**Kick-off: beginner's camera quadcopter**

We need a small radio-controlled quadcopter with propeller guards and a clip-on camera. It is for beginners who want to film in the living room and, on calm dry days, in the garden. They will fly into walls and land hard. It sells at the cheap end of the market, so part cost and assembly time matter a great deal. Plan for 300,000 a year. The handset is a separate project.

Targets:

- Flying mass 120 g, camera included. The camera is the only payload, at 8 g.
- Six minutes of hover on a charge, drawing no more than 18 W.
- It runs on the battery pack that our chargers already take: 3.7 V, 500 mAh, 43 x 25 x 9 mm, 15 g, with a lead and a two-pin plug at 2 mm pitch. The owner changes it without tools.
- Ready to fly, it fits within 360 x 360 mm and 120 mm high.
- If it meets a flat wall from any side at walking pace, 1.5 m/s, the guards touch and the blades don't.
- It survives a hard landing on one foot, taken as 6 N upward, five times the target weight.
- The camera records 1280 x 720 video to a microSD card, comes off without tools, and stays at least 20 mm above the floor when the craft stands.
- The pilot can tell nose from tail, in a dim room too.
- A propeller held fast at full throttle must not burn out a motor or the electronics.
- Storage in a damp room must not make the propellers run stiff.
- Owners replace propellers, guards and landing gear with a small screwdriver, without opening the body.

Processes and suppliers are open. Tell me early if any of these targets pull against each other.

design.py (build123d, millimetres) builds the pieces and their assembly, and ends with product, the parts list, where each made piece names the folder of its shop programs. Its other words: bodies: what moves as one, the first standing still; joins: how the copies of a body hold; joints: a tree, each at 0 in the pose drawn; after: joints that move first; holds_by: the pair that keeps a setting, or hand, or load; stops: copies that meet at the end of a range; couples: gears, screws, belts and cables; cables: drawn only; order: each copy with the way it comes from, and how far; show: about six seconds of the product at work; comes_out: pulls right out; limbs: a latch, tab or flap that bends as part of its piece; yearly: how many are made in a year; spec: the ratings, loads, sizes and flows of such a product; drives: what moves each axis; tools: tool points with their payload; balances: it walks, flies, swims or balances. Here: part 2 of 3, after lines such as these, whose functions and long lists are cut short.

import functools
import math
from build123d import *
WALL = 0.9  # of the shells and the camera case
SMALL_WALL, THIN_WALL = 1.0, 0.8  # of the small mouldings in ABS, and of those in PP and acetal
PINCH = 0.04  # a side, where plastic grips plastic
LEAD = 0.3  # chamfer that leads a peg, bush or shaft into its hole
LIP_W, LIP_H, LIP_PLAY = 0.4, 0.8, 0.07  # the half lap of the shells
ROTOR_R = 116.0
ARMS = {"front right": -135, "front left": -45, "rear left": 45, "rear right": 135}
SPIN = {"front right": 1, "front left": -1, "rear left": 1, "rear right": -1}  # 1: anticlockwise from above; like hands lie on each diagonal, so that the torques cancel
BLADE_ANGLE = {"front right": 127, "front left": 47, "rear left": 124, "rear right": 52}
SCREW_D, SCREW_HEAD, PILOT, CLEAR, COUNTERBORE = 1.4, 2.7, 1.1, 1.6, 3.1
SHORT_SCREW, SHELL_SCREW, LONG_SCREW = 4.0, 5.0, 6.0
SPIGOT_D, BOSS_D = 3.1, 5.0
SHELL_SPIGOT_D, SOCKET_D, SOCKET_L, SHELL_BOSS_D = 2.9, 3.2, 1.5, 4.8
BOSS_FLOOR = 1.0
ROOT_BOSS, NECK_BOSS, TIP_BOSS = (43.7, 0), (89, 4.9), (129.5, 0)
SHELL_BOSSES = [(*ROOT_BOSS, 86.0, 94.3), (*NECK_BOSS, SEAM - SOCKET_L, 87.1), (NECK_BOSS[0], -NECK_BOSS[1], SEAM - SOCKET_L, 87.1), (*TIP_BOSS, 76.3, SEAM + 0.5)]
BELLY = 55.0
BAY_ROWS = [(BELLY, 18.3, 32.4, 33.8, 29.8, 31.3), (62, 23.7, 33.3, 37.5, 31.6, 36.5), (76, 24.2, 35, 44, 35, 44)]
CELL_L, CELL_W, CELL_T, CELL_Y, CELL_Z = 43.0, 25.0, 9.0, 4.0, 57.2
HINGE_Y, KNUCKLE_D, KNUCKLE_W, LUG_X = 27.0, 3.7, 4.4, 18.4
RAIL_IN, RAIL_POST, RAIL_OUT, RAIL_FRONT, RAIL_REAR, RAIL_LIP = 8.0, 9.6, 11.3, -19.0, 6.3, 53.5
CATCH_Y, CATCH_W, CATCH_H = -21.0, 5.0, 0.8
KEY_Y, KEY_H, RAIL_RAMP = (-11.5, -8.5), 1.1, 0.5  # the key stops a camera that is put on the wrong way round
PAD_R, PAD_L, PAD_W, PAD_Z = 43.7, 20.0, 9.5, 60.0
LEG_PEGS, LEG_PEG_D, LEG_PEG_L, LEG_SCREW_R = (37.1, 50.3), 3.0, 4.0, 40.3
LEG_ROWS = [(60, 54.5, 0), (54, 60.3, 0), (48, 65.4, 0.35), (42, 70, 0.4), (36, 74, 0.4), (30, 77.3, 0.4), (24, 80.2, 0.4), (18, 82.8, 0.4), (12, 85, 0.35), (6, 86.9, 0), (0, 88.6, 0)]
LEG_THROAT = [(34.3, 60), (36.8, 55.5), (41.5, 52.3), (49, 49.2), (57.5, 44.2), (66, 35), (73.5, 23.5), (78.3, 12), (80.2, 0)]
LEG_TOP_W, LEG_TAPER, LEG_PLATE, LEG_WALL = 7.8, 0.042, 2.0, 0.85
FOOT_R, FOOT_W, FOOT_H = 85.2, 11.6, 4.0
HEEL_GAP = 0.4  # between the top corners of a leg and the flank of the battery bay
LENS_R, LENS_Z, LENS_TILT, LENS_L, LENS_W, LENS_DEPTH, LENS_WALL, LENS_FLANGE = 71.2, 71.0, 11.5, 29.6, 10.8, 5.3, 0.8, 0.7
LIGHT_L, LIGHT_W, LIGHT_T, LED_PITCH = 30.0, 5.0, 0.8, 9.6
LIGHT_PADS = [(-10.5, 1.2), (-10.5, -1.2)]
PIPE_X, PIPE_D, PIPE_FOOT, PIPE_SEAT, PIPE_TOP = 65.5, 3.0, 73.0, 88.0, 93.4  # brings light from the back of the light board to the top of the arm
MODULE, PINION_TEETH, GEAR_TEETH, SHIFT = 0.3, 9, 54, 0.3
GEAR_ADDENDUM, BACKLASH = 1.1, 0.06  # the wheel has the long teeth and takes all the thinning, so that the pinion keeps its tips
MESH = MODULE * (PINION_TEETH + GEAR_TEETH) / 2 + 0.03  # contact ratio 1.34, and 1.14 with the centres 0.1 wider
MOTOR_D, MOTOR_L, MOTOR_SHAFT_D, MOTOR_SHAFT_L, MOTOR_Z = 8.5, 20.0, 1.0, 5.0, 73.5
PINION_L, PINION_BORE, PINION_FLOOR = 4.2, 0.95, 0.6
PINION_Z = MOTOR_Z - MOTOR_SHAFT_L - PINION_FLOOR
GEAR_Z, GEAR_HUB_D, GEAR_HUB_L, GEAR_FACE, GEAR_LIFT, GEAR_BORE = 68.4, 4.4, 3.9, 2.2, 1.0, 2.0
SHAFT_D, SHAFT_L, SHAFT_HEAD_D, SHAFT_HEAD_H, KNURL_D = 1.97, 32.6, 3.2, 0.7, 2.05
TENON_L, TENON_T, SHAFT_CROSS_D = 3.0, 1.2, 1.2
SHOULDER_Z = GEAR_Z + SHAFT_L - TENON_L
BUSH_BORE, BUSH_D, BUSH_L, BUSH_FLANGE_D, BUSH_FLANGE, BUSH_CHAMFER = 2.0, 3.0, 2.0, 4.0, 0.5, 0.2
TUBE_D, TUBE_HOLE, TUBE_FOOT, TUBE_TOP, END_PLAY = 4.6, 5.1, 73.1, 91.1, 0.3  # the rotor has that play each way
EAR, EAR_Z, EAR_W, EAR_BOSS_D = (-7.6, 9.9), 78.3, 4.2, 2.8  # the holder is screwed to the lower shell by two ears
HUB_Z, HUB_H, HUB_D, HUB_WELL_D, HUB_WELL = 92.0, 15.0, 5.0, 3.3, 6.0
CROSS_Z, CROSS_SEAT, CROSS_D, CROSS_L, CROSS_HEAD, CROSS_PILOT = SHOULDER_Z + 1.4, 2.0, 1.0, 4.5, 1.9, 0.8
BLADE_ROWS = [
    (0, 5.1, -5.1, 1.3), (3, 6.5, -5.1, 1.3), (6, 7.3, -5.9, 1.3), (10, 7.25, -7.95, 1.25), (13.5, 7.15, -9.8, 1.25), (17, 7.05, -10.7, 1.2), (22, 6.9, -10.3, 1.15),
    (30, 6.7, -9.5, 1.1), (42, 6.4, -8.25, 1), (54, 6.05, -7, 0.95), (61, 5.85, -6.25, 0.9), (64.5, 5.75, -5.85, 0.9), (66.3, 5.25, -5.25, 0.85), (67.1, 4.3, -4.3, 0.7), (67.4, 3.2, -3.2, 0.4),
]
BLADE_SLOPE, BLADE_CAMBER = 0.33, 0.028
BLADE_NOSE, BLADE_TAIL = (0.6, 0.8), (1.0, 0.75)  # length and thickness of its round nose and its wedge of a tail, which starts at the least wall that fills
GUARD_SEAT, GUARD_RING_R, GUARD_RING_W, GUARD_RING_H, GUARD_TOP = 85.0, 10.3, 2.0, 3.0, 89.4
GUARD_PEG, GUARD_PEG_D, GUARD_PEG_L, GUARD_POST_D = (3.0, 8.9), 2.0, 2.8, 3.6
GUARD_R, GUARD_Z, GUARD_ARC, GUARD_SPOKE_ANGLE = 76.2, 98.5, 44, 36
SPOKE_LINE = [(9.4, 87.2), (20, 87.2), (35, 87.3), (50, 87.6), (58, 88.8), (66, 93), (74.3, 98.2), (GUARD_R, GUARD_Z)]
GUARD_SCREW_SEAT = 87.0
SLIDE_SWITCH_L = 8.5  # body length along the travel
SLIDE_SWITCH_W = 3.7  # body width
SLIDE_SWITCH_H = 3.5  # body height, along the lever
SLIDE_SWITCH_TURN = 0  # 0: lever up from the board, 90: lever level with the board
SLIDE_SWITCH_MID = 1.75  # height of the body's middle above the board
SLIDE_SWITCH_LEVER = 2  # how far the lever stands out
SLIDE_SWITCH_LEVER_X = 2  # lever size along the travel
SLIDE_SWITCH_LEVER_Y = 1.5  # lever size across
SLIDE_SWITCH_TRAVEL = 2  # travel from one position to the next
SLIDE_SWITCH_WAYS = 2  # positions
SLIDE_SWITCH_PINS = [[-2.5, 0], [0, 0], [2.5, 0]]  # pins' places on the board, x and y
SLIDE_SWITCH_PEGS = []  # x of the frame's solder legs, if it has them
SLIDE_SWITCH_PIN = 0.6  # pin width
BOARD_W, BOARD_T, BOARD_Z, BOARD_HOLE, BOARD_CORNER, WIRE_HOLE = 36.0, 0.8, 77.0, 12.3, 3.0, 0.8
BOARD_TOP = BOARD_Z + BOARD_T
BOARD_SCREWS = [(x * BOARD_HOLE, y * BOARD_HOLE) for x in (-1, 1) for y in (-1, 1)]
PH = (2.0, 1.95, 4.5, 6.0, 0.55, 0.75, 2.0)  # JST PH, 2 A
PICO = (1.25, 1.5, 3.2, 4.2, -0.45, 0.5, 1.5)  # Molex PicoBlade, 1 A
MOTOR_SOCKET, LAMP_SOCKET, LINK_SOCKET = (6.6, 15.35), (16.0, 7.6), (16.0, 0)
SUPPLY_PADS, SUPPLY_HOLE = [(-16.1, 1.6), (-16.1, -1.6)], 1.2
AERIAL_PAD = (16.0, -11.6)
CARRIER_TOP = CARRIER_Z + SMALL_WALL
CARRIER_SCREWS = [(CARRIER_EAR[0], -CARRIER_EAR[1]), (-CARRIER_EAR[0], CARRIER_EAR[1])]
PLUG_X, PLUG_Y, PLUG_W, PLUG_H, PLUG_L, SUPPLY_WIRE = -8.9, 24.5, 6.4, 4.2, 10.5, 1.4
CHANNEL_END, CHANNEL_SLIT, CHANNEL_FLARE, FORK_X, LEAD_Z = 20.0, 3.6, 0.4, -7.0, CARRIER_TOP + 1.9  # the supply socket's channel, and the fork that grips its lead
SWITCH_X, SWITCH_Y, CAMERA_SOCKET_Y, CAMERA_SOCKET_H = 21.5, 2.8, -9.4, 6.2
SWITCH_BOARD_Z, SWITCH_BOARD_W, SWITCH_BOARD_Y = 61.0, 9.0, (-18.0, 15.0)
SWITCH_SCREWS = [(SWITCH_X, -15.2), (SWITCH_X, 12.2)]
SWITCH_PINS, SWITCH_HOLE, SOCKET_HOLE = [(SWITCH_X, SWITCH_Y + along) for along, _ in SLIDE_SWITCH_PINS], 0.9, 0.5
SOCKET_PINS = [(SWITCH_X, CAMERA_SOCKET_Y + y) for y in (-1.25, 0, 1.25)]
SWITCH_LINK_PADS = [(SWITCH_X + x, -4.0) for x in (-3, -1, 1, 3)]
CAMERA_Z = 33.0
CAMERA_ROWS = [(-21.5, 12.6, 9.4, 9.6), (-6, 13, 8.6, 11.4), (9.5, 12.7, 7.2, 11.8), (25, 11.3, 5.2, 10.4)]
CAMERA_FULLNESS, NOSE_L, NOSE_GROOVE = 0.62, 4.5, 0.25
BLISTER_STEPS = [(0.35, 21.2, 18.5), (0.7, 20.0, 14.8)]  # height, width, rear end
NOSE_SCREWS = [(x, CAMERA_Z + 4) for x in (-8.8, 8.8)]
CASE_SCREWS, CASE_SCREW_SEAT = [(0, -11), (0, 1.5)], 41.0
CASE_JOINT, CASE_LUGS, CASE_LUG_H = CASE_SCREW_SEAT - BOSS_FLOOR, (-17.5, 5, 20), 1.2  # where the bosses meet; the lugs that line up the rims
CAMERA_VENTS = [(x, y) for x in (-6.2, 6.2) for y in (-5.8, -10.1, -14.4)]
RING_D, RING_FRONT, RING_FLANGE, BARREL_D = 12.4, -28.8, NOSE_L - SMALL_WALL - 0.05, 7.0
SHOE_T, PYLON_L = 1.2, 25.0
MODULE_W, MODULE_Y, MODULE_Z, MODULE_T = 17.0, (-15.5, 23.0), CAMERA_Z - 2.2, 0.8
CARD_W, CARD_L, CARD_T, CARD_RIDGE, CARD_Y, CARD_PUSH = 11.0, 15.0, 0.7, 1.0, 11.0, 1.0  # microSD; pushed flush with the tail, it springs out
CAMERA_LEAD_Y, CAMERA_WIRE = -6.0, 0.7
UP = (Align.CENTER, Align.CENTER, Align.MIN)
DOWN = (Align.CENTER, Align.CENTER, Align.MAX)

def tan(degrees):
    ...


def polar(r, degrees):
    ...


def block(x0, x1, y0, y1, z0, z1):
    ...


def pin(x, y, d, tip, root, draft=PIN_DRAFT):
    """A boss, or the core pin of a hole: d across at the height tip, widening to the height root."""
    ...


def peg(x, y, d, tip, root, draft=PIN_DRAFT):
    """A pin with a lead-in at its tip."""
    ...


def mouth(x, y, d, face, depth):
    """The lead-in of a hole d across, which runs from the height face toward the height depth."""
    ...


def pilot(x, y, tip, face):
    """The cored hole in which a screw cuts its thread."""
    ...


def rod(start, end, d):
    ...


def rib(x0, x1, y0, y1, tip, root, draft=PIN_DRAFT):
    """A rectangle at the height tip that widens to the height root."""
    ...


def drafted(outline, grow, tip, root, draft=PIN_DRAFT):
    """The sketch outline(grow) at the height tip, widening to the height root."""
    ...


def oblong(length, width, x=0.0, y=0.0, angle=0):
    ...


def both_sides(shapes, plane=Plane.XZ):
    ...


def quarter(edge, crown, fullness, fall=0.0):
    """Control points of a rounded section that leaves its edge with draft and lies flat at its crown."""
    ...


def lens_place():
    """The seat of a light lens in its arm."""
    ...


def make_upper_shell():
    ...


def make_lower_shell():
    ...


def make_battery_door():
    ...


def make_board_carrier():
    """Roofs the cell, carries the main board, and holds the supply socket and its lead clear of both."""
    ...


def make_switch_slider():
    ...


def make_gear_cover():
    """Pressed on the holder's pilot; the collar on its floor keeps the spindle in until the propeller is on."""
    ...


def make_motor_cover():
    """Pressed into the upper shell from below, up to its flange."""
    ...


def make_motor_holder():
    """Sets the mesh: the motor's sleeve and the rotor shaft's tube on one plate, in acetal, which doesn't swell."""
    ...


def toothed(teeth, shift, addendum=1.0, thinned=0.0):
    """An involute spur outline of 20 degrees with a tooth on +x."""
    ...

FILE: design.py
@functools.cache
def make_main_gear():
    with BuildPart() as gear:
        extrude(Pos(Z=GEAR_LIFT) * Rot(Z=180 / GEAR_TEETH) * toothed(GEAR_TEETH, -SHIFT, GEAR_ADDENDUM, BACKLASH), GEAR_FACE)
        add(pin(0, 0, 13.4, GEAR_LIFT + WALL, GEAR_LIFT + GEAR_FACE, 0), mode=Mode.SUBTRACT)
        Cylinder(GEAR_HUB_D / 2, GEAR_HUB_L, align=UP)
        with PolarLocations(4.5, 6):
            Hole(1.2)
        Hole(GEAR_BORE / 2)
        add(mouth(0, 0, GEAR_BORE, 0, GEAR_HUB_L), mode=Mode.SUBTRACT)
    return gear.part


@functools.cache
def make_pinion():
    """Pressed on until the motor's shaft meets the floor of its bore."""
    with BuildPart() as pinion:
        extrude(toothed(PINION_TEETH, SHIFT), PINION_L)
        add(pin(0, 0, PINION_BORE, PINION_FLOOR, PINION_L, 0) + mouth(0, 0, PINION_BORE, PINION_L, 0), mode=Mode.SUBTRACT)
    return pinion.part


def beside_tenon(z, thick):
    """What the two flats take away from the height z up."""
    return both_sides([block(thick / 2, HUB_D, -HUB_D, HUB_D, z, z + 2 * TENON_L)], Plane.YZ)


@functools.cache
def make_rotor_shaft():
    """Hardened and ground, and knurled for the main gear. The propeller sits on the shoulders of its two flats, which drive it and line up the cross hole."""
    with BuildPart() as shaft:
        add(peg(0, 0, SHAFT_D, SHAFT_L, 0, 0))
        Cylinder(KNURL_D / 2, GEAR_HUB_L - 0.2, align=UP)
        Cylinder(SHAFT_HEAD_D / 2, SHAFT_HEAD_H, align=DOWN)
        fillet(shaft.edges().sort_by(Axis.Z)[0], LEAD)
        add(beside_tenon(SHOULDER_Z - GEAR_Z, TENON_T), mode=Mode.SUBTRACT)
        add(rod((-2, 0, CROSS_Z - GEAR_Z), (2, 0, CROSS_Z - GEAR_Z), SHAFT_CROSS_D), mode=Mode.SUBTRACT)
    return shaft.part


# ---------------------------------------------------------------- propellers

def blade_height(x, y):
    """The twisted, cambered surface in the middle of both blades."""
    slope = BLADE_SLOPE * math.tanh(x / 7) * (1 - abs(x) / 115)
    camber = BLADE_CAMBER * (1 - math.hypot(x, 10) / 120)
    return HUB_H - 0.65 + slope * y - camber * y ** 2


def camber_line(x, start, end):
    """Control points of that surface's section at x."""
    height = lambda share: blade_height(x, start + (end - start) * share)
    crown = 2 * height(0.5) - (height(0) + height(1)) / 2
    return [Vector(x, start + (end - start) * k / 3, z) for k, z in enumerate((height(0), (height(0) + 2 * crown) / 3, (height(1) + 2 * crown) / 3, height(1)))]


def aerofoil(x, high, low, thick):
    """The section at x from y = low to high: a round nose, thickest at a third of the chord, a tail that runs out to an edge. Across the hub, nose and tail change sides."""
    lead = (1 + math.tanh(x / 4)) / 2
    blend = lambda sizes: [lead * ahead + (1 - lead) * behind for ahead, behind in zip(sizes, sizes[::-1])]
    steep = [math.hypot(1, blade_height(x, y + 0.5) - blade_height(x, y - 0.5)) for y in (low + 1, 0, 0, high - 1)]
    walls = blend((min(BLADE_TAIL[1], thick), 0.8 * thick, 1.2 * thick, min(BLADE_NOSE[1], thick)))
    edges = [length / slant for length, slant in zip(blend((BLADE_TAIL[0], BLADE_NOSE[0])), steep[::3])]
    line = camber_line(x, low + edges[0], high - edges[-1])
    upper, lower = ([p + Vector(0, 0, side * wall * slant / 2) for p, wall, slant in zip(line, walls, steep)] for side in (1, -1))

    def rim(end, inner):
        reach = (line[end] - line[inner]) * (edges[end] * 4 / 3 / abs(line[end].Y - line[inner].Y))
        spread = (upper[end] - line[end]) * blend((0.1, 0.9))[end]
        return Edge.make_bezier(upper[end], line[end] + reach + spread, line[end] + reach - spread, lower[end])

    return Wire([Edge.make_bezier(*upper), rim(-1, -2), Edge.make_bezier(*lower[::-1]), rim(0, 1)])


def cross_hole():
    z = CROSS_Z - HUB_Z
    return [rod((CROSS_SEAT, 0, z), (-HUB_D, 0, z), CROSS_PILOT), rod((CROSS_SEAT, 0, z), (HUB_D, 0, z), CROSS_HEAD + 0.2)]


def hub_bore():
    """Round where it takes the bending, and a slot for the shaft's flats above."""
    shoulder = SHOULDER_Z - HUB_Z
    with BuildPart() as bore:
        Cylinder(SHAFT_D / 2 + 0.025, HUB_H, align=UP)
        add(beside_tenon(shoulder, TENON_T + 0.06), mode=Mode.SUBTRACT)
        add(block(-HUB_D, HUB_D, -HUB_D, HUB_D, HUB_H - HUB_WELL, HUB_H), mode=Mode.SUBTRACT)
        add(mouth(0, 0, SHAFT_D + 0.05, 0, shoulder))
    return bore.part.solid()


@functools.cache
def make_propeller_ccw():
    rows = [(-r, -trailing, -leading, thick) for r, leading, trailing, thick in BLADE_ROWS[:0:-1]] + BLADE_ROWS
    with BuildPart() as propeller:
        add(Solid.make_loft([aerofoil(*row) for row in rows]))
        add(pin(0, 0, HUB_D, 0, HUB_H - 0.7))
        add([pin(0, 0, HUB_WELL_D, HUB_H - HUB_WELL, HUB_H + 2), hub_bore(), *cross_hole()], mode=Mode.SUBTRACT)
    return propeller.part


@functools.cache
def make_propeller_cw():
    with BuildPart() as propeller:
        add(make_propeller_ccw())
        mirror(about=Plane.XZ, mode=Mode.REPLACE)
    return propeller.part


# ---------------------------------------------------------------- guards and legs

@functools.cache
def spoke_line():
    return Edge.make_spline([(r, 0, z) for r, z in SPOKE_LINE[:-1]], tangents=[(1, 0, 0), (1, 0, 0.62)])


def oval(centre, along, width, height):
    """An upright oval across the direction along, which starts at its top."""
    return Wire([Edge.make_ellipse(height / 2, width / 2, Plane(centre, x_dir=(0, 0, 1), z_dir=along))])


def spoke(start, angle, root_height):
    """From start on the ring to the rim at that angle."""
    start, end = Vector(start), Vector(polar(GUARD_R, angle))
    line = [spoke_line() @ (k / 200) for k in range(201)]
    ovals = []
    for k in range(17):
        place = start + (end - start) * k / 16
        z = min(line, key=lambda p: abs(p.X - place.length)).Z if k < 16 else GUARD_Z
        height = 2.7 + (root_height - 2.7) * max(1 - k / 11, 0) ** 1.3
        ovals.append(oval((place.X, place.Y, z), end - start, 2.3 - 0.4 * k / 16, height))
    return Solid.make_loft(ovals)


def guard_rim():
    sweep_angles = [GUARD_ARC * k / 8 for k in range(-8, 9)]
    height = lambda angle: 3.0 + 1.4 * math.cos(math.radians(90 * angle / GUARD_ARC))
    return Solid.make_loft([oval((*polar(GUARD_R, a), GUARD_Z), polar(1, a + 90), 2.3, height(a)) for a in sweep_angles])


def guard_hook():
    """The rim's end curls inward."""
    curl = 2.0
    end = oval((GUARD_R, 0, GUARD_Z), (0, 1, 0), 2.3, 3.0)
    return Solid.revolve(Face(end), 125, Axis((GUARD_R - curl, 0, 0), (0, 0, 1))).rotate(Axis.Z, GUARD_ARC)


@functools.cache
def make_guard():
    tip = TIP_BOSS[0] - ROTOR_R
    middle = SPOKE_LINE[0][1]
    with BuildPart() as guard:
        with BuildSketch(Plane.XY.offset(GUARD_SEAT)):
            Circle(GUARD_RING_R + GUARD_RING_W / 2)
            Circle(GUARD_RING_R - GUARD_RING_W / 2, mode=Mode.SUBTRACT)
            with Locations((GUARD_PEG[0], 0)):
                Rectangle(40, 40, align=(Align.MAX, Align.CENTER), mode=Mode.SUBTRACT)
        extrude(amount=GUARD_RING_H)
        fillet(guard.edges().group_by(Axis.Z)[-1].filter_by(GeomType.CIRCLE), 0.6)
        with BuildPart(mode=Mode.PRIVATE) as post:
            add(pin(*GUARD_PEG, GUARD_POST_D, GUARD_SEAT, GUARD_TOP + 0.3, 0))
            fillet(post.edges().sort_by(Axis.Z)[-1], 1.2)
        add([*both_sides(post.solids()), pin(tip, 0, BOSS_D, GUARD_TOP, middle), pin(tip, 0, BOSS_D, GUARD_SEAT, middle)])
        add([spoke((tip + 1.8, 0), 0, 4.2), *both_sides([spoke(GUARD_PEG, GUARD_SPOKE_ANGLE, 3.4)])])
        add(guard_rim())
        add(both_sides([guard_hook()]))
        add(both_sides([peg(*GUARD_PEG, GUARD_PEG_D - 0.15, GUARD_SEAT - GUARD_PEG_L, GUARD_SEAT, 0)]))
        add([pin(tip, 0, COUNTERBORE - 0.2, GUARD_SCREW_SEAT, GUARD_TOP + 1), pin(tip, 0, CLEAR, GUARD_SEAT, GUARD_TOP, 0)], mode=Mode.SUBTRACT)
    return guard.part


def leg_body(inset=0.0):
    """The leg's outside, or with inset its channel, carried on toward the middle of the craft."""
    sections = []
    for k, (z, nose, flute) in enumerate(LEG_ROWS):
        above, below = LEG_ROWS[max(k - 1, 0)], LEG_ROWS[min(k + 1, len(LEG_ROWS) - 1)]
        lean = math.hypot(1, (below[1] - above[1]) / (above[0] - below[0]))
        nose -= (inset + 0.15) * lean if inset else 0
        half = lambda x: LEG_TOP_W / 2 - LEG_TAPER * (x - LEG_THROAT[0][0]) + (PAD_Z - z) * tan(0.8) - inset
        back, shoulder = 20 - 5 * inset, nose - (1.8 - inset) * lean
        land, hollow = half(nose) * 0.45, 0 if inset else flute * lean * 4 / 3
        side = [Vector(back, half(back), z), Vector(shoulder, half(shoulder), z), Vector(nose, half(nose), z), Vector(nose, land, z), Vector(nose - hollow, land / 2, z)]
        other = [Vector(p.X, -p.Y, z) for p in side]
        sections.append(Wire([
            Edge.make_line(*side[:2]), Edge.make_bezier(*side[1:4]), Edge.make_bezier(*side[3:], *other[:2:-1]),
            Edge.make_bezier(*other[3:0:-1]), Edge.make_line(*other[1::-1]), Edge.make_line(other[0], side[0]),
        ]))
    return Solid.make_loft(sections)


def leg_hollow():
    """The curved throat under the leg and the channel that opens into it."""
    with BuildPart() as channel:
        add(leg_body(LEG_WALL))
        with BuildSketch(Plane.XZ):
            Polygon((0, 0.9), (95, 2), (95, PAD_Z - LEG_PLATE - 0.6), (0, PAD_Z - LEG_PLATE + 0.4), align=None)
        extrude(amount=10, both=True, mode=Mode.INTERSECT)
    with BuildPart() as throat:
        with BuildSketch(Plane.XZ):
            with BuildLine():
                Spline(*LEG_THROAT)
                Polyline(LEG_THROAT[-1], (5, 0), (5, PAD_Z), LEG_THROAT[0])
            make_face()
        extrude(amount=12, both=True)
    return [channel.part.solid(), throat.part.solid()]


def bay_flank(angle):
    """The sloping flank of the battery bay, as it lies beside the arm at that angle."""
    (low, narrow, *_), (high, wide, *_) = BAY_ROWS[:2]
    return Plane(Rot(Z=-angle) * Plane((narrow, 0, low), z_dir=(high - low, 0, narrow - wide)).location)


@functools.cache
def make_leg():
    with BuildPart() as foot:
        with BuildSketch(Plane.YZ) as flare:
            with BuildLine():
                Polyline((2, FOOT_H), (0, FOOT_H), (0, 0), (FOOT_W / 2, 0), (FOOT_W / 2 - 0.1, 1.1))
                SagittaArc((FOOT_W / 2 - 0.1, 1.1), (2, FOOT_H), 0.3)
            make_face()
        revolve(axis=-Axis.Z, revolution_arc=180)
        extrude(flare.sketch, FOOT_W, dir=(-1, 0, 0))
        extrude(flare.sketch.mirror(Plane.XZ), FOOT_W, dir=(-1, 0, 0))
    with BuildPart() as leg:
        add(leg_body())
        add(Pos(X=FOOT_R) * foot.part)
        add(leg_hollow(), mode=Mode.SUBTRACT)
        for arm in ("front left", "rear left"):  # both corners are bevelled, so that one leg fits every arm
            split(bisect_by=bay_flank(ARMS[arm]).offset(HEEL_GAP))
        add([peg(x, 0, LEG_PEG_D - 0.15, PAD_Z + LEG_PEG_L, PAD_Z) for x in LEG_PEGS])
        add(pin(LEG_SCREW_R, 0, CLEAR, PAD_Z - LEG_PLATE - 0.7, PAD_Z + 1, 0), mode=Mode.SUBTRACT)
    return leg.part


# ---------------------------------------------------------------- lights

def lens_body(inset):
    with BuildPart() as body:
        add(drafted(oblong(LENS_L, LENS_W), -inset - 0.3, inset - LENS_DEPTH, LENS_WALL if inset else 0, 3))
        fillet(body.edges().group_by(Axis.Z)[0], 3.4 - inset)
    return body.part


@functools.cache
def make_light_lens():
    with BuildPart() as lens:
        add(lens_body(0))
        extrude(oblong(LENS_L, LENS_W)(LENS_FLANGE), LENS_WALL)
        add(lens_body(LENS_WALL), mode=Mode.SUBTRACT)
    return lens.part


@functools.cache
def make_light_pipe():
    """Pressed into the upper shell from below, up to its flange."""
    with BuildPart() as pipe:
        add(pin(0, 0, PIPE_D + 1.2, PIPE_SEAT, PIPE_SEAT - THIN_WALL, 0))
        add(peg(0, 0, PIPE_D, PIPE_TOP, PIPE_SEAT, 0))
        add(pin(0, 0, PIPE_D - 0.4, PIPE_FOOT, PIPE_SEAT - THIN_WALL))
    return pipe.part


@functools.cache
def make_light_board():
    with BuildPart() as board:
        extrude(oblong(LIGHT_L, LIGHT_W)(0), LIGHT_T)
        with Locations(*LIGHT_PADS):
            Hole(WIRE_HOLE / 2)
    return board.part


# ---------------------------------------------------------------- boards

def socket_pins(kind, ways, place):
    """Where that socket's pins stand on the board, from pin 1."""
    pitch, _, _, _, row, _, _ = kind
    return [tuple(point(place, pitch * (k - (ways - 1) / 2), row, 0)[:2]) for k in range(ways)]


def arm_sockets(arm):
    """The places of that arm's motor socket and light socket on the main board."""
    right, rear = (math.copysign(1, v) for v in polar(1, ARMS[arm]))
    return Pos(right * MOTOR_SOCKET[0], rear * MOTOR_SOCKET[1], BOARD_TOP), Pos(right * LAMP_SOCKET[0], rear * LAMP_SOCKET[1], BOARD_TOP) * Rot(Z=90)


def link_socket():
    return Pos(*LINK_SOCKET, BOARD_TOP) * Rot(Z=90)


@functools.cache
def make_main_board():
    with BuildPart() as board:
        with BuildSketch():
            RectangleRounded(BOARD_W, BOARD_W, BOARD_CORNER)
            with Locations(*BOARD_SCREWS):
                Circle(CLEAR / 2, mode=Mode.SUBTRACT)
            for kind, ways, place in [*((kind, 2, place) for arm in ARMS for kind, place in zip((PH, PICO), arm_sockets(arm))), (PICO, 4, link_socket())]:
                with Locations(*socket_pins(kind, ways, place)):
                    Circle(kind[5] / 2, mode=Mode.SUBTRACT)
            with Locations(AERIAL_PAD):
                Circle(WIRE_HOLE / 2, mode=Mode.SUBTRACT)
            with Locations(*SUPPLY_PADS):
                Circle(SUPPLY_HOLE / 2, mode=Mode.SUBTRACT)
        extrude(amount=BOARD_T)
    return board.part


@functools.cache
def make_switch_board():
    with BuildPart() as board:
        with BuildSketch():
            with Locations((SWITCH_X, sum(SWITCH_BOARD_Y) / 2)):
                RectangleRounded(SWITCH_BOARD_W, SWITCH_BOARD_Y[1] - SWITCH_BOARD_Y[0], 3)
            with Locations(*SWITCH_SCREWS):
                Circle(CLEAR / 2, mode=Mode.SUBTRACT)
            for places, d in ((SWITCH_PINS, SWITCH_HOLE), (SWITCH_LINK_PADS, WIRE_HOLE), (SOCKET_PINS, SOCKET_HOLE)):
                with Locations(*places):
                    Circle(d / 2, mode=Mode.SUBTRACT)
        extrude(amount=BOARD_T)
    return board.part


# ---------------------------------------------------------------- camera

def camera_arcs(y, half, rise):
    crown = Vector(0, y, CAMERA_Z + rise)
    return [Edge.make_bezier(*quarter(Vector(s * half, y, CAMERA_Z), crown, CAMERA_FULLNESS)) for s in (-1, 1)]


@functools.cache
def camera_half(side, inset=0.0):
    """The case above (side 1) or below (side -1) its split, inset from its outside."""
    sections = []
    for y, half, depth, height in CAMERA_ROWS:
        half, rise = half - inset, side * ((height if side > 0 else depth) - inset)
        sections.append(Wire([*camera_arcs(y, half, rise), Edge.make_line((-half, y, CAMERA_Z), (half, y, CAMERA_Z))]))
    tail = Plane((0, CAMERA_ROWS[-1][0] - 0.1 - inset, CAMERA_Z), z_dir=(0, 1, side * tan(5)))
    with BuildPart() as body:
        add(Solid.make_loft(sections))
        split(bisect_by=tail, keep=Keep.BOTTOM)
        fillet(body.faces().sort_by(Axis.Y)[-1].edges().filter_by(lambda edge: abs((edge @ 0.5).Z - CAMERA_Z) > 1), 2.2 - inset)
        if inset > 0 or side < 0:
            split(bisect_by=Plane((0, CAMERA_ROWS[0][0] + max(inset, 0.01), CAMERA_Z), z_dir=(0, 1, -side * tan(0.7))))
    return body.part


def case_lug(y):
    """Stands up from the bottom's wall just inside the top's, with a lead-in."""
    wall = (camera_half(1, WALL) & block(0, 20, y + SMALL_WALL / 2, y + SMALL_WALL, CAMERA_Z, 50)).bounding_box().max.X - 2 * LIP_PLAY
    with BuildPart() as lug:
        with BuildSketch(Plane.XZ.offset(-y)):
            top = CAMERA_Z + CASE_LUG_H
            Polygon((0, 22), (15, 22), (15, CAMERA_Z), (wall, CAMERA_Z), (wall - 0.05, top - 0.5), (wall - 0.4, top), (0, top), align=None)
        extrude(amount=SMALL_WALL, both=True)
        add(rib(wall - 1.3, 16, y - SMALL_WALL / 2, y + SMALL_WALL / 2, top + 0.1, 21), mode=Mode.INTERSECT)
    return lug.part.solid()


def barrel_hole():
    return rod((0, RING_FRONT - 1, CAMERA_Z), (0, CAMERA_ROWS[0][0] + 1.5, CAMERA_Z), BARREL_D + 0.1)


def nose_pilots():
    front = CAMERA_ROWS[0][0]
    return [rod((x, front - 1, z), (x, front + 4.6, z), PILOT) for x, z in NOSE_SCREWS]


def pylon_outline(grow):
    with BuildSketch() as sketch:
        with Locations((0, RAIL_REAR - 0.8 - PYLON_L / 2)):
            RectangleRounded(2 * (RAIL_IN - 0.2 + grow), PYLON_L + 2 * grow, 5 + grow)
    return sketch.sketch


def pylon_well():
    """Cores out the pylon from above, down to the case's roof, with the wells of the two screws."""
    with BuildPart() as well:
        add(drafted(pylon_outline, -SMALL_WALL - 0.25, CAMERA_Z + 3, BELLY + 1))
        add(camera_half(1), mode=Mode.SUBTRACT)
    return [well.part.solid(), *[pin(x, y, COUNTERBORE, CASE_SCREW_SEAT, BELLY) for x, y in CASE_SCREWS]]


def shoe_notch():
    """In the rear wall alone: it passes the belly's catch and key."""
    return block(-CATCH_W / 2 - 0.8, CATCH_W / 2 + 0.8, 0, RAIL_REAR + 1, BELLY - KEY_H - 0.6, BELLY + 1)


@functools.cache
def make_camera_top():
    front, shoe = CAMERA_ROWS[0][0], RAIL_LIP + 0.02
    with BuildPart() as inside:
        add([pin(x, y, BOSS_D + 0.3, CASE_JOINT - 1, 50) for x, y in CASE_SCREWS])
        for x, z in NOSE_SCREWS:
            add([rod((x, front, z), (x, front + 5.5, z), SPIGOT_D), rib(x - 1.55, x + 1.55, front, front + 5.5, z, 45), rib(x, 1.5 * x, front, front + 5.5, z - 1.55, 45)])
        add([rib(x - WALL / 2, x + WALL / 2, 14, 18, MODULE_Z + MODULE_T + 0.02, 48) for x in (-7.6, 7.6)])
        add(camera_half(1, WALL / 2) + block(-9, 9, -20, 24, 25, CAMERA_Z), mode=Mode.INTERSECT)
    with BuildPart() as slide:  # the shoe, chamfered at its sides and underneath where it enters the rails
        half, heel, toe = RAIL_POST - 0.2, CATCH_Y + 0.2, RAIL_REAR - 0.2
        with BuildSketch(Plane.XY.offset(shoe)) as plan:
            Polygon((-half, heel), (half, heel), (half, toe - 3), (half - 1.1, toe), (1.1 - half, toe), (-half, toe - 3), align=None)
            fillet(plan.vertices().group_by(Axis.Y)[0], 1)
        extrude(amount=SHOE_T)
        with BuildSketch(Plane.YZ):
            Polygon((toe - 1.5, shoe), (toe, shoe), (toe, shoe + SHOE_T / 2), align=None)
        extrude(amount=half, both=True, mode=Mode.SUBTRACT)
    with BuildPart() as top:
        add(camera_half(1))
        add([drafted(pylon_outline, 0, shoe + SHOE_T, CAMERA_Z + 3, 0), slide.part.solid()])
        add([pylon_well()[0], shoe_notch()], mode=Mode.SUBTRACT)
        add(camera_half(1, WALL), mode=Mode.SUBTRACT)
        add(inside.solids())
        add([*pylon_well()[1:], *[pin(x, y, CLEAR, CAMERA_Z, BELLY, 0) + pin(x, y, SOCKET_D, CASE_JOINT, CAMERA_Z, 0) for x, y in CASE_SCREWS], *nose_pilots(), barrel_hole()], mode=Mode.SUBTRACT)
    return top.part


def camera_vents():
    return [drafted(oblong(4.6, 1.4, x, y), 0, CAMERA_Z - 4, 20) for x, y in CAMERA_VENTS]

def case_notches():
    """For the camera's lead, which the two halves grip, for the memory card, and for the nail that pushes it."""
    slot = MODULE_Z + MODULE_T - 0.3
    return [
        block(9, 15, CAMERA_LEAD_Y - 1.2, CAMERA_LEAD_Y + 1.2, CAMERA_Z - CAMERA_WIRE, CAMERA_Z),
        block(-CARD_W / 2 - 0.5, CARD_W / 2 + 0.5, MODULE_Y[1], 27, slot, CAMERA_Z),
        rod((0, MODULE_Y[1], slot + 3), (0, 27, slot + 3), 8.4) & block(-5, 5, 20, 30, 20, CAMERA_Z),
    ]


def blister(height, width, end, inset=0.0):
    """An arched step on the case's underside."""
    front, half = CAMERA_ROWS[0][0] + 0.15 + height + inset, width / 2 - inset
    reach = front + (end - inset - front) * 4 / 3
    with BuildPart() as step:
        with BuildSketch(Plane.XY.offset(20)):
            with BuildLine():
                arch = Bezier((-half, front), (-half - 0.9, reach), (half + 0.9, reach), (half, front))
                Line(arch @ 1, arch @ 0)
            make_face()
        extrude(amount=12)
        add(camera_half(-1, inset - height), mode=Mode.INTERSECT)
    return step.part.solid()


@functools.cache
def make_camera_bottom():
    with BuildPart() as inside:
        add([peg(x, y, SHELL_SPIGOT_D + 0.1, CASE_JOINT, 22) for x, y in CASE_SCREWS])
        add([rib(x - 3, x + 3, y - WALL / 2, y + WALL / 2, MODULE_Z, 22) for x, y in CASE_SCREWS])
        add([rib(x - WALL / 2, x + WALL / 2, 14, 18, MODULE_Z, 22) for x in (-7.6, 7.6)])
        add(both_sides([case_lug(y) for y in CASE_LUGS], Plane.YZ))
        add(camera_half(-1, 0.1) + block(-15, 15, -20, 24, CAMERA_Z, 45), mode=Mode.INTERSECT)
    with BuildPart() as bottom:
        add(camera_half(-1))
        add(blister(*BLISTER_STEPS[0]))
        add(blister(*BLISTER_STEPS[1]))
        add(camera_half(-1, WALL), mode=Mode.SUBTRACT)
        add(blister(*BLISTER_STEPS[1], WALL), mode=Mode.SUBTRACT)
        add(inside.solids())
        add([*camera_vents(), *case_notches(), barrel_hole(), *[pilot(x, y, CASE_JOINT - SHELL_SCREW, CASE_JOINT) for x, y in CASE_SCREWS]], mode=Mode.SUBTRACT)
    return bottom.part


def nose_body(inset):
    front, half, depth, height = CAMERA_ROWS[0]
    sections = []
    for step, narrow in ((0, 0), (0.45, 0.45), (0.8, 1.3), (1, 2.3)):
        y, less = front - step * (NOSE_L - inset), inset + narrow * (1 - 0.15 * inset)
        sections.append(Wire([*camera_arcs(y, half - inset - 1.7 * (less - inset), height - less), *camera_arcs(y, half - inset - 1.7 * (less - inset), less - depth)]))
    return Solid.make_loft(sections)


def nose_wells():
    return [rod((x, CAMERA_ROWS[0][0] - BOSS_FLOOR, z), (x, RING_FRONT, z), COUNTERBORE - 0.2) for x, z in NOSE_SCREWS]


@functools.cache
def make_camera_nose():
    front = CAMERA_ROWS[0][0]
    with BuildPart() as inside:
        add([rod((x, front, z), (x, RING_FRONT, z), BOSS_D - 0.3) for x, z in NOSE_SCREWS])
        add(nose_body(SMALL_WALL / 2), mode=Mode.INTERSECT)
    with BuildPart() as nose:
        add(nose_body(0))
        add(block(-15, 15, front, RING_FRONT, CAMERA_Z - NOSE_GROOVE / 2, CAMERA_Z + NOSE_GROOVE / 2) - nose_body(NOSE_GROOVE), mode=Mode.SUBTRACT)
        add(nose_body(SMALL_WALL), mode=Mode.SUBTRACT)
        add(inside.solids())
        add([*nose_wells(), *[rod((x, front, z), (x, RING_FRONT, z), CLEAR) for x, z in NOSE_SCREWS]], mode=Mode.SUBTRACT)
        add(rod((0, front, CAMERA_Z), (0, RING_FRONT, CAMERA_Z), RING_D + 0.1), mode=Mode.SUBTRACT)
    return nose.part


@functools.cache
def make_lens_ring():
    """Stands on the front of the case; the nose bears on its flange."""
    length, flange = CAMERA_ROWS[0][0] - RING_FRONT, RING_FLANGE
    with BuildPart() as ring:
        add([pin(0, 0, RING_D - 0.15, length, flange, 1), pin(0, 0, RING_D + 0.55, flange, 0, 1)])
        fillet(ring.edges().sort_by(Axis.Z)[-1], 0.7)
        add([pin(0, 0, RING_D - 0.2 - 2 * SMALL_WALL, length - SMALL_WALL, 0, 1), pin(0, 0, BARREL_D + 0.1, 0, length, 0)], mode=Mode.SUBTRACT)
    return ring.part


# ---------------------------------------------------------------- bought parts

@functools.cache
def make_screw(d, head, length):
    """Pan head, cross recess, self-tapping."""
    height = 0.83 * d
    with BuildPart() as screw:
        with BuildSketch(Plane.XZ):
            Polygon((0, -length), (0.1 * d, -length), (d / 2, 0.8 * d - length), (d / 2, 0), (head / 2, 0), (head / 2, 0.58 * height), (0.35 * head, height), (0, height), align=None)
        revolve(axis=Axis.Z)
        with Locations((0, 0, height)):
            Box(0.55 * head, 0.25 * d, height, mode=Mode.SUBTRACT)
            Box(0.25 * d, 0.55 * head, height, mode=Mode.SUBTRACT)
    return screw.part


def make_bush():
    with BuildPart() as bush:
        Cylinder(BUSH_D / 2, BUSH_L, align=UP)
        chamfer(bush.edges().sort_by(Axis.Z)[-1], BUSH_CHAMFER)
        Cylinder(BUSH_FLANGE_D / 2, BUSH_FLANGE, align=DOWN)
        Hole(BUSH_BORE / 2)
        add(mouth(0, 0, BUSH_BORE - 0.2, -BUSH_FLANGE, 0) + mouth(0, 0, BUSH_BORE - 0.2, BUSH_L, 0), mode=Mode.SUBTRACT)
    return bush.part


def make_motor_can():
    with BuildPart() as can:
        Cylinder(MOTOR_D / 2, MOTOR_L, align=UP)
        fillet(can.edges().group_by(Axis.Z)[0], 0.4)
        Cylinder(1.5, 0.5, align=DOWN)  # nose of the front bearing
        with Locations((0, 0, MOTOR_L)):
            Cylinder(MOTOR_D / 2 - 0.5, 0.8, mode=Mode.SUBTRACT)  # the brush cap lies inside the rim
        add(pin(0, 0, MOTOR_SHAFT_D + 0.06, -1, MOTOR_L - 2, 0), mode=Mode.SUBTRACT)
    return can.part


def make_motor_shaft():
    with BuildPart() as shaft:
        add(pin(0, 0, MOTOR_SHAFT_D, -MOTOR_SHAFT_L, MOTOR_L - 3, 0))
        chamfer(shaft.edges().group_by(Axis.Z)[0], 0.1)
    return shaft.part


def make_cell():
    with BuildPart() as cell:
        Box(CELL_W, CELL_L, CELL_T, align=UP)
        fillet(cell.edges().filter_by(Axis.Y), 2)
        chamfer(cell.faces().sort_by(Axis.Y)[0].edges(), 0.5)
    return cell.part


def make_supply_socket():
    """Two pins at 2.0 mm pitch, Molex 51006 pattern, with its mouth at y = 0; its contacts are left out"""
    with BuildPart() as socket:
        add(block(-PLUG_W / 2, PLUG_W / 2, -PLUG_L, 0, 0, PLUG_H))
        add([block(PINCH - 2.5, 2.5 - PINCH, -4.5, 0, 0.6 + PINCH, 3.2 - PINCH), block(-0.5, 0.5, -4.5, 0, 3, 3.7)], mode=Mode.SUBTRACT)
    return socket.part


def make_cell_plug():
    """Molex 51005 pattern, with its key."""
    with BuildPart() as plug:
        add([block(-2.5, 2.5, -4.5, 0, 0.6, 3.2), block(-0.5, 0.5, -4.5, 0, 3.2, 3.7), block(-2.8, 2.8, 0, 2, 0.4, 3.4)])
    return plug.part


def make_slide_switch_body():
    run = SLIDE_SWITCH_TRAVEL * (SLIDE_SWITCH_WAYS - 1)
    with BuildPart() as body:
        with Locations(Location((0, 0, SLIDE_SWITCH_MID), (SLIDE_SWITCH_TURN, 0, 0))):
            Box(SLIDE_SWITCH_L - 0.4, SLIDE_SWITCH_W - 0.4, SLIDE_SWITCH_H)  # base
            with Locations((0, 0, 0.4)):
                Box(SLIDE_SWITCH_L, SLIDE_SWITCH_W, SLIDE_SWITCH_H - 0.8)  # steel frame folded round it
            with Locations((0, 0, SLIDE_SWITCH_H / 2)):
                Box(SLIDE_SWITCH_LEVER_X + run + 0.2, SLIDE_SWITCH_LEVER_Y + 0.2, 2, mode=Mode.SUBTRACT)
        with Locations(*[(x, y, -1.2) for x, y in SLIDE_SWITCH_PINS]):
            Box(SLIDE_SWITCH_PIN, 0.4, 4)
        for x in SLIDE_SWITCH_PEGS:
            with Locations((x, 0, -1)):
                Box(0.3, 1.1, 4)
    return body.part


def make_slide_switch_lever():
    with BuildPart() as lever:
        with Locations(Location((-SLIDE_SWITCH_TRAVEL * (SLIDE_SWITCH_WAYS - 1) / 2, 0, SLIDE_SWITCH_MID), (SLIDE_SWITCH_TURN, 0, 0))):
            with Locations((0, 0, SLIDE_SWITCH_H / 2 - 0.95)):
                Box(SLIDE_SWITCH_LEVER_X, SLIDE_SWITCH_LEVER_Y, SLIDE_SWITCH_LEVER + 0.95, align=(Align.CENTER, Align.CENTER, Align.MIN))
    return lever.part


def make_socket(kind, ways):
    """A board socket with its key slot, mouth up; its contacts are left out"""
    pitch, margin, depth, height, _, hole, _ = kind
    length = pitch * (ways - 1) + 2 * margin
    with BuildPart() as socket:
        Box(length, depth, height, align=UP)
        with Locations((0, 0, 1)):
            Box(length - 1 - 2 * PINCH, depth - 1 - 2 * PINCH, height, align=UP, mode=Mode.SUBTRACT)
        add(block(-0.5, 0.5, 0, depth, 2, height), mode=Mode.SUBTRACT)
        add([pin(x, y, hole - 0.15, 0, -2.3, 0) for x, y in socket_pins(kind, ways, Location())])
    return socket.part


def make_plug(kind, ways):
    """Its plug, with the key, where it sits."""
    pitch, margin, depth, height, _, _, proud = kind
    length = pitch * (ways - 1) + 2 * margin
    with BuildPart() as plug:
        with Locations((0, 0, 1)):
            Box(length - 1, depth - 1, height - 1, align=UP)
        with Locations((0, 0, height)):
            Box(length - 0.1, depth - 0.4, proud, align=UP)
        add(block(-0.45, 0.45, 0, depth / 2 - 0.2, 2.1, height))
    return plug.part


def make_camera_socket():
    """Three pins at 1.25 mm pitch, Molex 53047 pattern, on a stand-off that brings its mouth out to the belly."""
    with BuildPart() as socket:
        Box(3.2, 5.5, CAMERA_SOCKET_H, align=DOWN)
        add(block(PINCH - 1.1, 1.1 - PINCH, PINCH - 2.15, 2.15 - PINCH, -CAMERA_SOCKET_H, 3.2 - CAMERA_SOCKET_H), mode=Mode.SUBTRACT)
        add([pin(0, y - CAMERA_SOCKET_Y, 0.35, 0, 2.2, 0) for _, y in SOCKET_PINS])
    return socket.part


def make_camera_plug():
    with BuildPart() as plug:
        add([block(-1.1, 1.1, -2.15, 2.15, 0, 3.2), block(-1.4, 1.4, -2.5, 2.5, -1.8, 0)])
    return plug.part


def make_camera_module():
    """Recorder board with its lens barrel, chip and push-push card holder, whose spring and cam are left out"""
    top = MODULE_Z + MODULE_T
    with BuildPart() as module:
        add(block(-MODULE_W / 2, MODULE_W / 2, *MODULE_Y, MODULE_Z, top))
        add(block(-4, 4, -20, MODULE_Y[0], CAMERA_Z - 4, CAMERA_Z + 4))
        add(rod((0, -20, CAMERA_Z), (0, RING_FRONT + 0.6, CAMERA_Z), BARREL_D))
        add(block(-3.5, 3.5, -8.2, -1.2, top, top + 1))
        add(block(-6.6, 6.6, CARD_Y - CARD_PUSH - 1, MODULE_Y[1], top, top + 1.4))
        add(block(PINCH - CARD_W / 2, CARD_W / 2 - PINCH, CARD_Y - CARD_PUSH, 25, top, top + CARD_T + 0.05), mode=Mode.SUBTRACT)
        add([pin(x, y, SPIGOT_D + 0.5, MODULE_Z, top, 0) for x, y in CASE_SCREWS], mode=Mode.SUBTRACT)
        add(Solid.make_cone(2.6, 1.2, 0.8, Plane((0, RING_FRONT + 0.6, CAMERA_Z), z_dir=(0, 1, 0))), mode=Mode.SUBTRACT)
    return module.part


def make_memory_card():
    """microSD, with the ridge at its rear end."""
    with BuildPart() as card:
        Box(CARD_W, CARD_L, CARD_T, align=(Align.CENTER, Align.MIN, Align.MIN))
        add(block(-CARD_W / 2, CARD_W / 2, CARD_L - 1.5, CARD_L, 0, CARD_RIDGE))
    return card.part


# ---------------------------------------------------------------- places

def arm_place(arm):
    return Rot(Z=ARMS[arm])


def pod_place(arm):
    return arm_place(arm) * Pos(X=ROTOR_R)


def rotor_place(arm):
    return pod_place(arm) * Rot(Z=BLADE_ANGLE[arm] - ARMS[arm])


def point(place, *xyz):
    return [round(v, 3) for v in (place * Pos(*xyz)).position]


FLIP = Rot(X=180)
FRONT, REAR = list(ARMS)[:2], list(ARMS)[2:]
ANTICLOCKWISE, CLOCKWISE = [arm for arm in ARMS if SPIN[arm] > 0], [arm for arm in ARMS if SPIN[arm] < 0]
LEG_SCREW_SEAT = PAD_Z - LEG_PLATE
SLIDER_Y = SWITCH_Y - SLIDE_SWITCH_TRAVEL / 2

if __name__ == "__main__":
    screw, long_screw, cross_screw = make_screw(SCREW_D, SCREW_HEAD, SHELL_SCREW), make_screw(SCREW_D, SCREW_HEAD, LONG_SCREW), make_screw(CROSS_D, CROSS_HEAD, CROSS_L)
    short_screw, bush, can, motor_shaft = make_screw(SCREW_D, SCREW_HEAD, SHORT_SCREW), make_bush(), make_motor_can(), make_motor_shaft()
    assembly = Compound(children=[
        Location() * make_lower_shell(),  # Lower shell-1
        Location() * make_upper_shell(),  # Upper shell-1
        Location() * make_battery_door(),  # Battery door-1
        Location() * make_board_carrier(),  # Board carrier-1
        Pos(Z=BOARD_Z) * make_main_board(),  # Main board-1
        *[arm_sockets(arm)[0] * make_socket(PH, 2) for arm in ARMS],  # Motor socket
        *[arm_sockets(arm)[0] * make_plug(PH, 2) for arm in ARMS],  # Motor plug
        *[arm_sockets(arm)[1] * make_socket(PICO, 2) for arm in ARMS],  # Light socket
        *[arm_sockets(arm)[1] * make_plug(PICO, 2) for arm in ARMS],  # Light plug
        link_socket() * make_socket(PICO, 4),  # Link socket-1
        link_socket() * make_plug(PICO, 4),  # Link plug-1
        Pos(Z=SWITCH_BOARD_Z) * make_switch_board(),  # Switch board-1
        Pos(SWITCH_X, SWITCH_Y, SWITCH_BOARD_Z) * Rot(Z=90) * FLIP * make_slide_switch_body(),  # Switch body-1
        Pos(SWITCH_X, SWITCH_Y, SWITCH_BOARD_Z) * Rot(Z=90) * FLIP * make_slide_switch_lever(),  # Switch lever-1
        Pos(SWITCH_X, SLIDER_Y) * make_switch_slider(),  # Switch slider-1
        Pos(SWITCH_X, CAMERA_SOCKET_Y, SWITCH_BOARD_Z) * make_camera_socket(),  # Camera socket-1
        Pos(SWITCH_X, CAMERA_SOCKET_Y, SWITCH_BOARD_Z - CAMERA_SOCKET_H) * make_camera_plug(),  # Camera plug-1
        Pos(0, CELL_Y, CELL_Z) * make_cell(),  # Cell-1
        Pos(PLUG_X, PLUG_Y, CARRIER_TOP) * make_supply_socket(),  # Supply socket-1
        Pos(PLUG_X, PLUG_Y, CARRIER_TOP) * make_cell_plug(),  # Cell plug-1
        *[pod_place(arm) * make_gear_cover() for arm in ARMS],  # Gear cover
        *[pod_place(arm) * make_motor_holder() for arm in ARMS],  # Motor holder
        *[pod_place(arm) * make_motor_cover() for arm in ARMS],  # Motor cover
        *[pod_place(arm) * Pos(-MESH, 0, MOTOR_Z) * can for arm in CLOCKWISE],  # Motor can
        *[pod_place(arm) * Pos(-MESH, 0, MOTOR_Z) * motor_shaft for arm in CLOCKWISE],  # Motor shaft
        *[pod_place(arm) * Pos(-MESH, 0, MOTOR_Z) * can for arm in ANTICLOCKWISE],  # Reverse motor can
        *[pod_place(arm) * Pos(-MESH, 0, MOTOR_Z) * motor_shaft for arm in ANTICLOCKWISE],  # Reverse motor shaft
        *[pod_place(arm) * Pos(-MESH, 0, PINION_Z) * make_pinion() for arm in ARMS],  # Pinion
        *[pod_place(arm) * end * bush for arm in ARMS for end in (Pos(Z=TUBE_FOOT), Pos(Z=TUBE_TOP) * FLIP)],  # Bush
        *[pod_place(arm) * Pos(Z=GEAR_Z) * make_main_gear() for arm in ARMS],  # Main gear
        *[rotor_place(arm) * Pos(Z=GEAR_Z) * make_rotor_shaft() for arm in ARMS],  # Rotor shaft
        *[rotor_place(arm) * Pos(Z=HUB_Z) * make_propeller_ccw() for arm in ANTICLOCKWISE],  # Propeller A
        *[rotor_place(arm) * Pos(Z=HUB_Z) * make_propeller_cw() for arm in CLOCKWISE],  # Propeller B
        *[pod_place(arm) * make_guard() for arm in ARMS],  # Guard
        *[arm_place(arm) * make_leg() for arm in ARMS],  # Leg
        *[arm_place(arm) * lens_place() * make_light_lens() for arm in FRONT],  # Front lens
        *[arm_place(arm) * lens_place() * make_light_lens() for arm in REAR],  # Rear lens
        *[arm_place(arm) * Pos(X=PIPE_X) * make_light_pipe() for arm in FRONT],  # Front light pipe
        *[arm_place(arm) * Pos(X=PIPE_X) * make_light_pipe() for arm in REAR],  # Rear light pipe
        *[arm_place(arm) * lens_place() * Pos(Z=LENS_WALL + LIGHT_T) * FLIP * make_light_board() for arm in FRONT],  # Front light board
        *[arm_place(arm) * lens_place() * Pos(Z=LENS_WALL + LIGHT_T) * FLIP * make_light_board() for arm in REAR],  # Rear light board
        Location() * make_camera_top(),  # Camera top-1
        Location() * make_camera_bottom(),  # Camera bottom-1
        Location() * make_camera_nose(),  # Camera nose-1
        Pos(0, CAMERA_ROWS[0][0], CAMERA_Z) * Rot(X=90) * make_lens_ring(),  # Lens ring-1
        Location() * make_camera_module(),  # Camera module-1
        Pos(0, CARD_Y, MODULE_Z + MODULE_T) * make_memory_card(),  # Memory card-1
        *[arm_place(arm) * Pos(x, y, z - BOSS_FLOOR) * FLIP * screw for arm in ARMS for x, y, z, _ in SHELL_BOSSES],  # Shell screw
        *[pod_place(arm) * Pos(EAR[0], s * EAR[1], EAR_Z + THIN_WALL) * short_screw for arm in ARMS for s in (-1, 1)],  # Holder screw
        *[arm_place(arm) * Pos(LEG_SCREW_R, 0, LEG_SCREW_SEAT) * FLIP * screw for arm in ARMS],  # Leg screw
        *[arm_place(arm) * Pos(*TIP_BOSS, GUARD_SCREW_SEAT) * long_screw for arm in ARMS],  # Guard screw
        *[rotor_place(arm) * Pos(CROSS_SEAT, 0, CROSS_Z) * Rot(Y=90) * cross_screw for arm in ARMS],  # Propeller screw
        *[Pos(s * LUG_X, HINGE_Y, BELLY) * Rot(Y=s * 90) * long_screw for s in (-1, 1)],  # Hinge screw
        *[Pos(x, y, BOARD_TOP) * short_screw for x, y in BOARD_SCREWS],  # Board screw
        *[Pos(x, y, SWITCH_BOARD_Z + BOARD_T) * short_screw for x, y in SWITCH_SCREWS],  # Switch screw
        *[Pos(x, y, CARRIER_TOP) * short_screw for x, y in CARRIER_SCREWS],  # Carrier screw
        *[Pos(x, y, CASE_SCREW_SEAT) * screw for x, y in CASE_SCREWS],  # Case screw
        *[Pos(x, CAMERA_ROWS[0][0] - BOSS_FLOOR, z) * Rot(X=90) * screw for x, z in NOSE_SCREWS],  # Nose screw
    ])

WHITE = "#f1f1f4 plastic"
moulded = lambda folder, material="ABS", finish=WHITE: {"folder": folder, "material": material, "finish": finish}
circuit = lambda folder, colour: {"folder": folder, "material": "FR4", "finish": colour}
MOTOR = "brushed coreless motor 8520, 8.5 x 20, shaft 1, 3.7 V, 46000 rpm, 2.2 A, 5 g, leads 130 long"
FORWARD, REVERSE = f"{MOTOR}, red and blue, clockwise on its shaft end", f"{MOTOR}, white and black, anticlockwise on its shaft end"
CELL = "lithium polymer pouch cell 3.7 V 500 mAh 25C, 43 x 25 x 9, with protection circuit, lead and 2-pin plug Molex 51005"
SWITCH = "slide switch SPDT, 8.5 x 3.7, 2 mm travel, lever 2"

NUMBER = {arm: k + 1 for k, arm in enumerate(ARMS)}
PROPELLER = {arm: f"Propeller {hand}-{k + 1}" for hand, arms in (("A", ANTICLOCKWISE), ("B", CLOCKWISE)) for k, arm in enumerate(arms)}
CAN = {arm: f"{motor} can-{k + 1}" for motor, arms in (("Motor", CLOCKWISE), ("Reverse motor", ANTICLOCKWISE)) for k, arm in enumerate(arms)}
ARMATURE = {arm: can.replace("can", "shaft") for arm, can in CAN.items()}
LENS = {arm: f"{end} lens-{k + 1}" for end, arms in (("Front", FRONT), ("Rear", REAR)) for k, arm in enumerate(arms)}
LIGHT = {arm: lens.replace("lens", "light board") for arm, lens in LENS.items()}
PIPE = {arm: lens.replace("lens", "light pipe") for arm, lens in LENS.items()}
SOCKETS = [f"{kind} socket-{n}" for kind in ("Motor", "Light") for n in NUMBER.values()] + ["Link socket-1"]
PLUGS = [socket.replace("socket", "plug") for socket in SOCKETS]
X, Y, Z, BACK_X, BACK_Y, BACK_Z = [1, 0, 0], [0, 1, 0], [0, 0, 1], [-1, 0, 0], [0, -1, 0], [0, 0, -1]


def copies(piece, count=4):
    return [f"{piece}-{k + 1}" for k in range(count)]


def put(names, way=None, travel=None):
    return {"put": [names] if isinstance(names, str) else names, **({"from": way, "travel": travel} if way else {})}


def wire(d, colour, *marks, place=Location(), body="frame"):
    """A wire through marks (point, direction), which are given in place."""
    turn = Location((0, 0, 0), place.orientation)
    return {"d": d, "finish": f"{colour} plastic", "through": [[body, point(place, *at), point(turn, *Vector(way).normalized())] for at, way in marks]}


def plug_ends(kind, ways, place):
    """Where the wires leave a plug on the main board."""
    return [(x, y, BOARD_TOP + kind[3] + kind[6]) for x, y in socket_pins(kind, ways, place)]


def arm_wires(arm):
    """The motor's pair and the light's pair, from their plugs on the main board along one arm."""
    motor_ends, lamp_ends = ([point(arm_place(arm).inverse(), *end) for end in plug_ends(kind, 2, place)] for kind, place in zip((PH, PICO), arm_sockets(arm)))
    motor_x, motor_top = ROTOR_R - MESH, MOTOR_Z + MOTOR_L
    riser, flank = motor_x - MOTOR_D / 2 - 1.4, math.copysign(1, motor_ends[0][1])
    outer = lambda ends, y: abs(y) > min(abs(end[1]) for end in ends)
    wires = []
    for (x, y, z), colour in zip(motor_ends, ("red", "blue") if arm in CLOCKWISE else ("white", "black")):
        k = outer(motor_ends, y)
        side = flank * (k - 0.5)
        wires.append(wire(
            0.8, colour, ((x, y, z), Z), ((x + 4, y, z + 4), X), ((ROOT_BOSS[0], flank * (4.2 + k), 81), (1, 0, -0.3)), ((LENS_R, flank * (2.4 + k), 77.5), X), ((NECK_BOSS[0], side, 77.5), X),
            ((riser - 4.5, side, 77.7), X), ((riser, side, 82.2), Z), ((riser, side, motor_top - 0.4), Z), ((riser + 2.7, side, motor_top + 2.3), X), ((riser + 5.4, side, motor_top - 0.4), BACK_Z),
            place=arm_place(arm)))
    for (x, y, z), pad, colour in zip(lamp_ends, LIGHT_PADS, ("red", "black")):
        end = point(lens_place(), pad[0], -pad[1], LENS_WALL + LIGHT_T)
        wires.append(wire(
            0.6, colour, ((x, y, z), Z), ((x + 4, y, z + 4), X), ((ROOT_BOSS[0], -flank * (4.2 + outer(lamp_ends, y)), 79), (1, 0, -0.3)), ((end[0] - 4.5, end[1], 75), X), (end, BACK_Z),
            place=arm_place(arm)))
    return wires


def supply_wires():
    """From the cell to its plug, and from the main board through the carrier's fork to the socket. That lead lies in a loop on the carrier,
    some 50 longer than the straight way, so that the socket draws out of the door for plugging."""
    z, rear, front = LEAD_Z, CELL_Y + CELL_L / 2, PLUG_Y - PLUG_L
    bend = 3 * SUPPLY_WIRE
    r = bend + 1.2  # of the pair's middle
    start, flank, back = FORK_X + 1, FORK_X + 1 + 3 * r, front - r
    loop = [((FORK_X - 1.5, 0), X), ((start, 0), X), ((start + r, -r), BACK_Y), ((start + 2 * r, -2 * r), X), ((flank, -r), Y), ((flank, back - r), Y), ((flank - r, back), BACK_X), ((PLUG_X + r, back), BACK_X)]
    wires = []
    for left, pad, colour in zip((1, -1), SUPPLY_PADS, ("red", "black")):
        x, off = PLUG_X - left, left * SUPPLY_WIRE / 2
        wires.append(wire(SUPPLY_WIRE, colour, ((x, rear, z - 2 * bend), Y), ((x, PLUG_Y + 2, z - 2 * bend), Y), ((x, PLUG_Y + 2 + bend, z - bend), Z), ((x, PLUG_Y + 2, z), BACK_Y), body="cell"))
        wires.append(wire(SUPPLY_WIRE, colour, ((*pad, BOARD_Z), BACK_Z), *[((u - off * way[1], v + off * way[0], z), way) for (u, v), way in loop], ((x, front, z), Y)))
    return wires


def link_wires():
    """Fused cell plus, switched plus, ground and trigger: soldered to the switch board, and plugged into the main board from above in a slack loop."""
    return [
        wire(0.6, colour, ((x, y, z), Z), ((x + 5, y, z + 5), X), ((x + 10, y, z), BACK_Z), ((*pad, SWITCH_BOARD_Z + 5), BACK_Z), ((*pad, SWITCH_BOARD_Z + BOARD_T), BACK_Z))
        for (x, y, z), pad, colour in zip(plug_ends(PICO, 4, link_socket()), SWITCH_LINK_PADS, ("red", "orange", "black", "yellow"))
    ]


def camera_wires():
    z = CAMERA_Z - CAMERA_WIRE / 2
    return [
        wire(CAMERA_WIRE, colour, ((MODULE_W / 2 - 2.5, CAMERA_LEAD_Y + 0.8 * k, z - 0.7), X), ((11, CAMERA_LEAD_Y + 0.8 * k, z), X), ((13.5, CAMERA_LEAD_Y + 0.8 * k, z), X), ((21, -7.5 + 0.9 * k, 28.5 + 0.7 * k), X),
             ((27.3 - 0.7 * k, -8.5 + k, 37), Z), ((SWITCH_X, CAMERA_SOCKET_Y + 1.25 * k, SWITCH_BOARD_Z - CAMERA_SOCKET_H - 1.8), Z))
        for k, colour in zip((-1, 0, 1), ("#e0b020", "red", "black"))
    ]


def drive_steps(arm):
    n = NUMBER[arm]
    return [
        {"group": f"motor {n}", "steps": [put([CAN[arm], ARMATURE[arm]]), put(f"Pinion-{n}", BACK_Z, 6)]},
        {"group": f"spindle {n}", "steps": [put(f"Rotor shaft-{n}"), put(f"Main gear-{n}", Z, SHAFT_L + 2)]},
        {"group": f"drive {n}", "steps": [
            put(f"Motor holder-{n}"), put(f"Bush-{2 * n - 1}", BACK_Z, 5), put(f"Bush-{2 * n}", Z, 5), put(f"@motor {n}", Z, 25), put(f"@spindle {n}", BACK_Z, SHAFT_L + 2),
            put(f"Gear cover-{n}", BACK_Z, 12),
        ]},
        put(f"@drive {n}", Z, 20),
    ]


product = {
    "name": "Camera quadcopter",
    "yearly": 300000,
    "pieces": {
        "Lower shell": moulded("lower_shell"),
        "Upper shell": moulded("upper_shell"),
        "Battery door": moulded("battery_door"),
        "Board carrier": moulded("board_carrier"),
        "Switch slider": moulded("switch_slider", finish="#c8201e plastic"),
        "Gear cover": moulded("gear_cover", "PP"),
        "Motor cover": moulded("motor_cover"),
        "Motor holder": moulded("motor_holder", "acetal (POM)", "#55565c plastic"),
        "Main gear": moulded("main_gear", "acetal (POM)", "#d8d6cc plastic"),
        "Pinion": moulded("pinion", "PA6", "black plastic"),
        "Rotor shaft": {"folder": "rotor_shaft", "material": "stainless steel 420", "finish": "steel"},
        "Propeller A": moulded("propeller_ccw", "PP", "#ebe7f0 plastic"),
        "Propeller B": moulded("propeller_cw", "PP", "#ebe7f0 plastic"),
        "Guard": moulded("guard", "PP"),
        "Leg": moulded("leg", "PP"),
        "Front lens": moulded("light_lens", "PS", "#f0642d plastic"),
        "Rear lens": moulded("light_lens", "PS", "#19c88c plastic"),
        "Front light pipe": moulded("light_pipe", "PS", "#f0642d plastic"),
        "Rear light pipe": moulded("light_pipe", "PS", "#19c88c plastic"),
        "Camera top": moulded("camera_top"),
        "Camera bottom": moulded("camera_bottom"),
        "Camera nose": moulded("camera_nose"),
        "Lens ring": moulded("lens_ring", finish="#c4c4c8 plastic"),
        "Main board": circuit("main_board", "red"),
        "Switch board": circuit("switch_board", "green"),
        "Front light board": circuit("front_light_board", "white"),
        "Rear light board": circuit("rear_light_board", "white"),
        **{f"{name} can": {"bought": motor, "material": "steel, nickel plated", "finish": "nickel", "grams": 4.85} for name, motor in (("Motor", FORWARD), ("Reverse motor", REVERSE))},
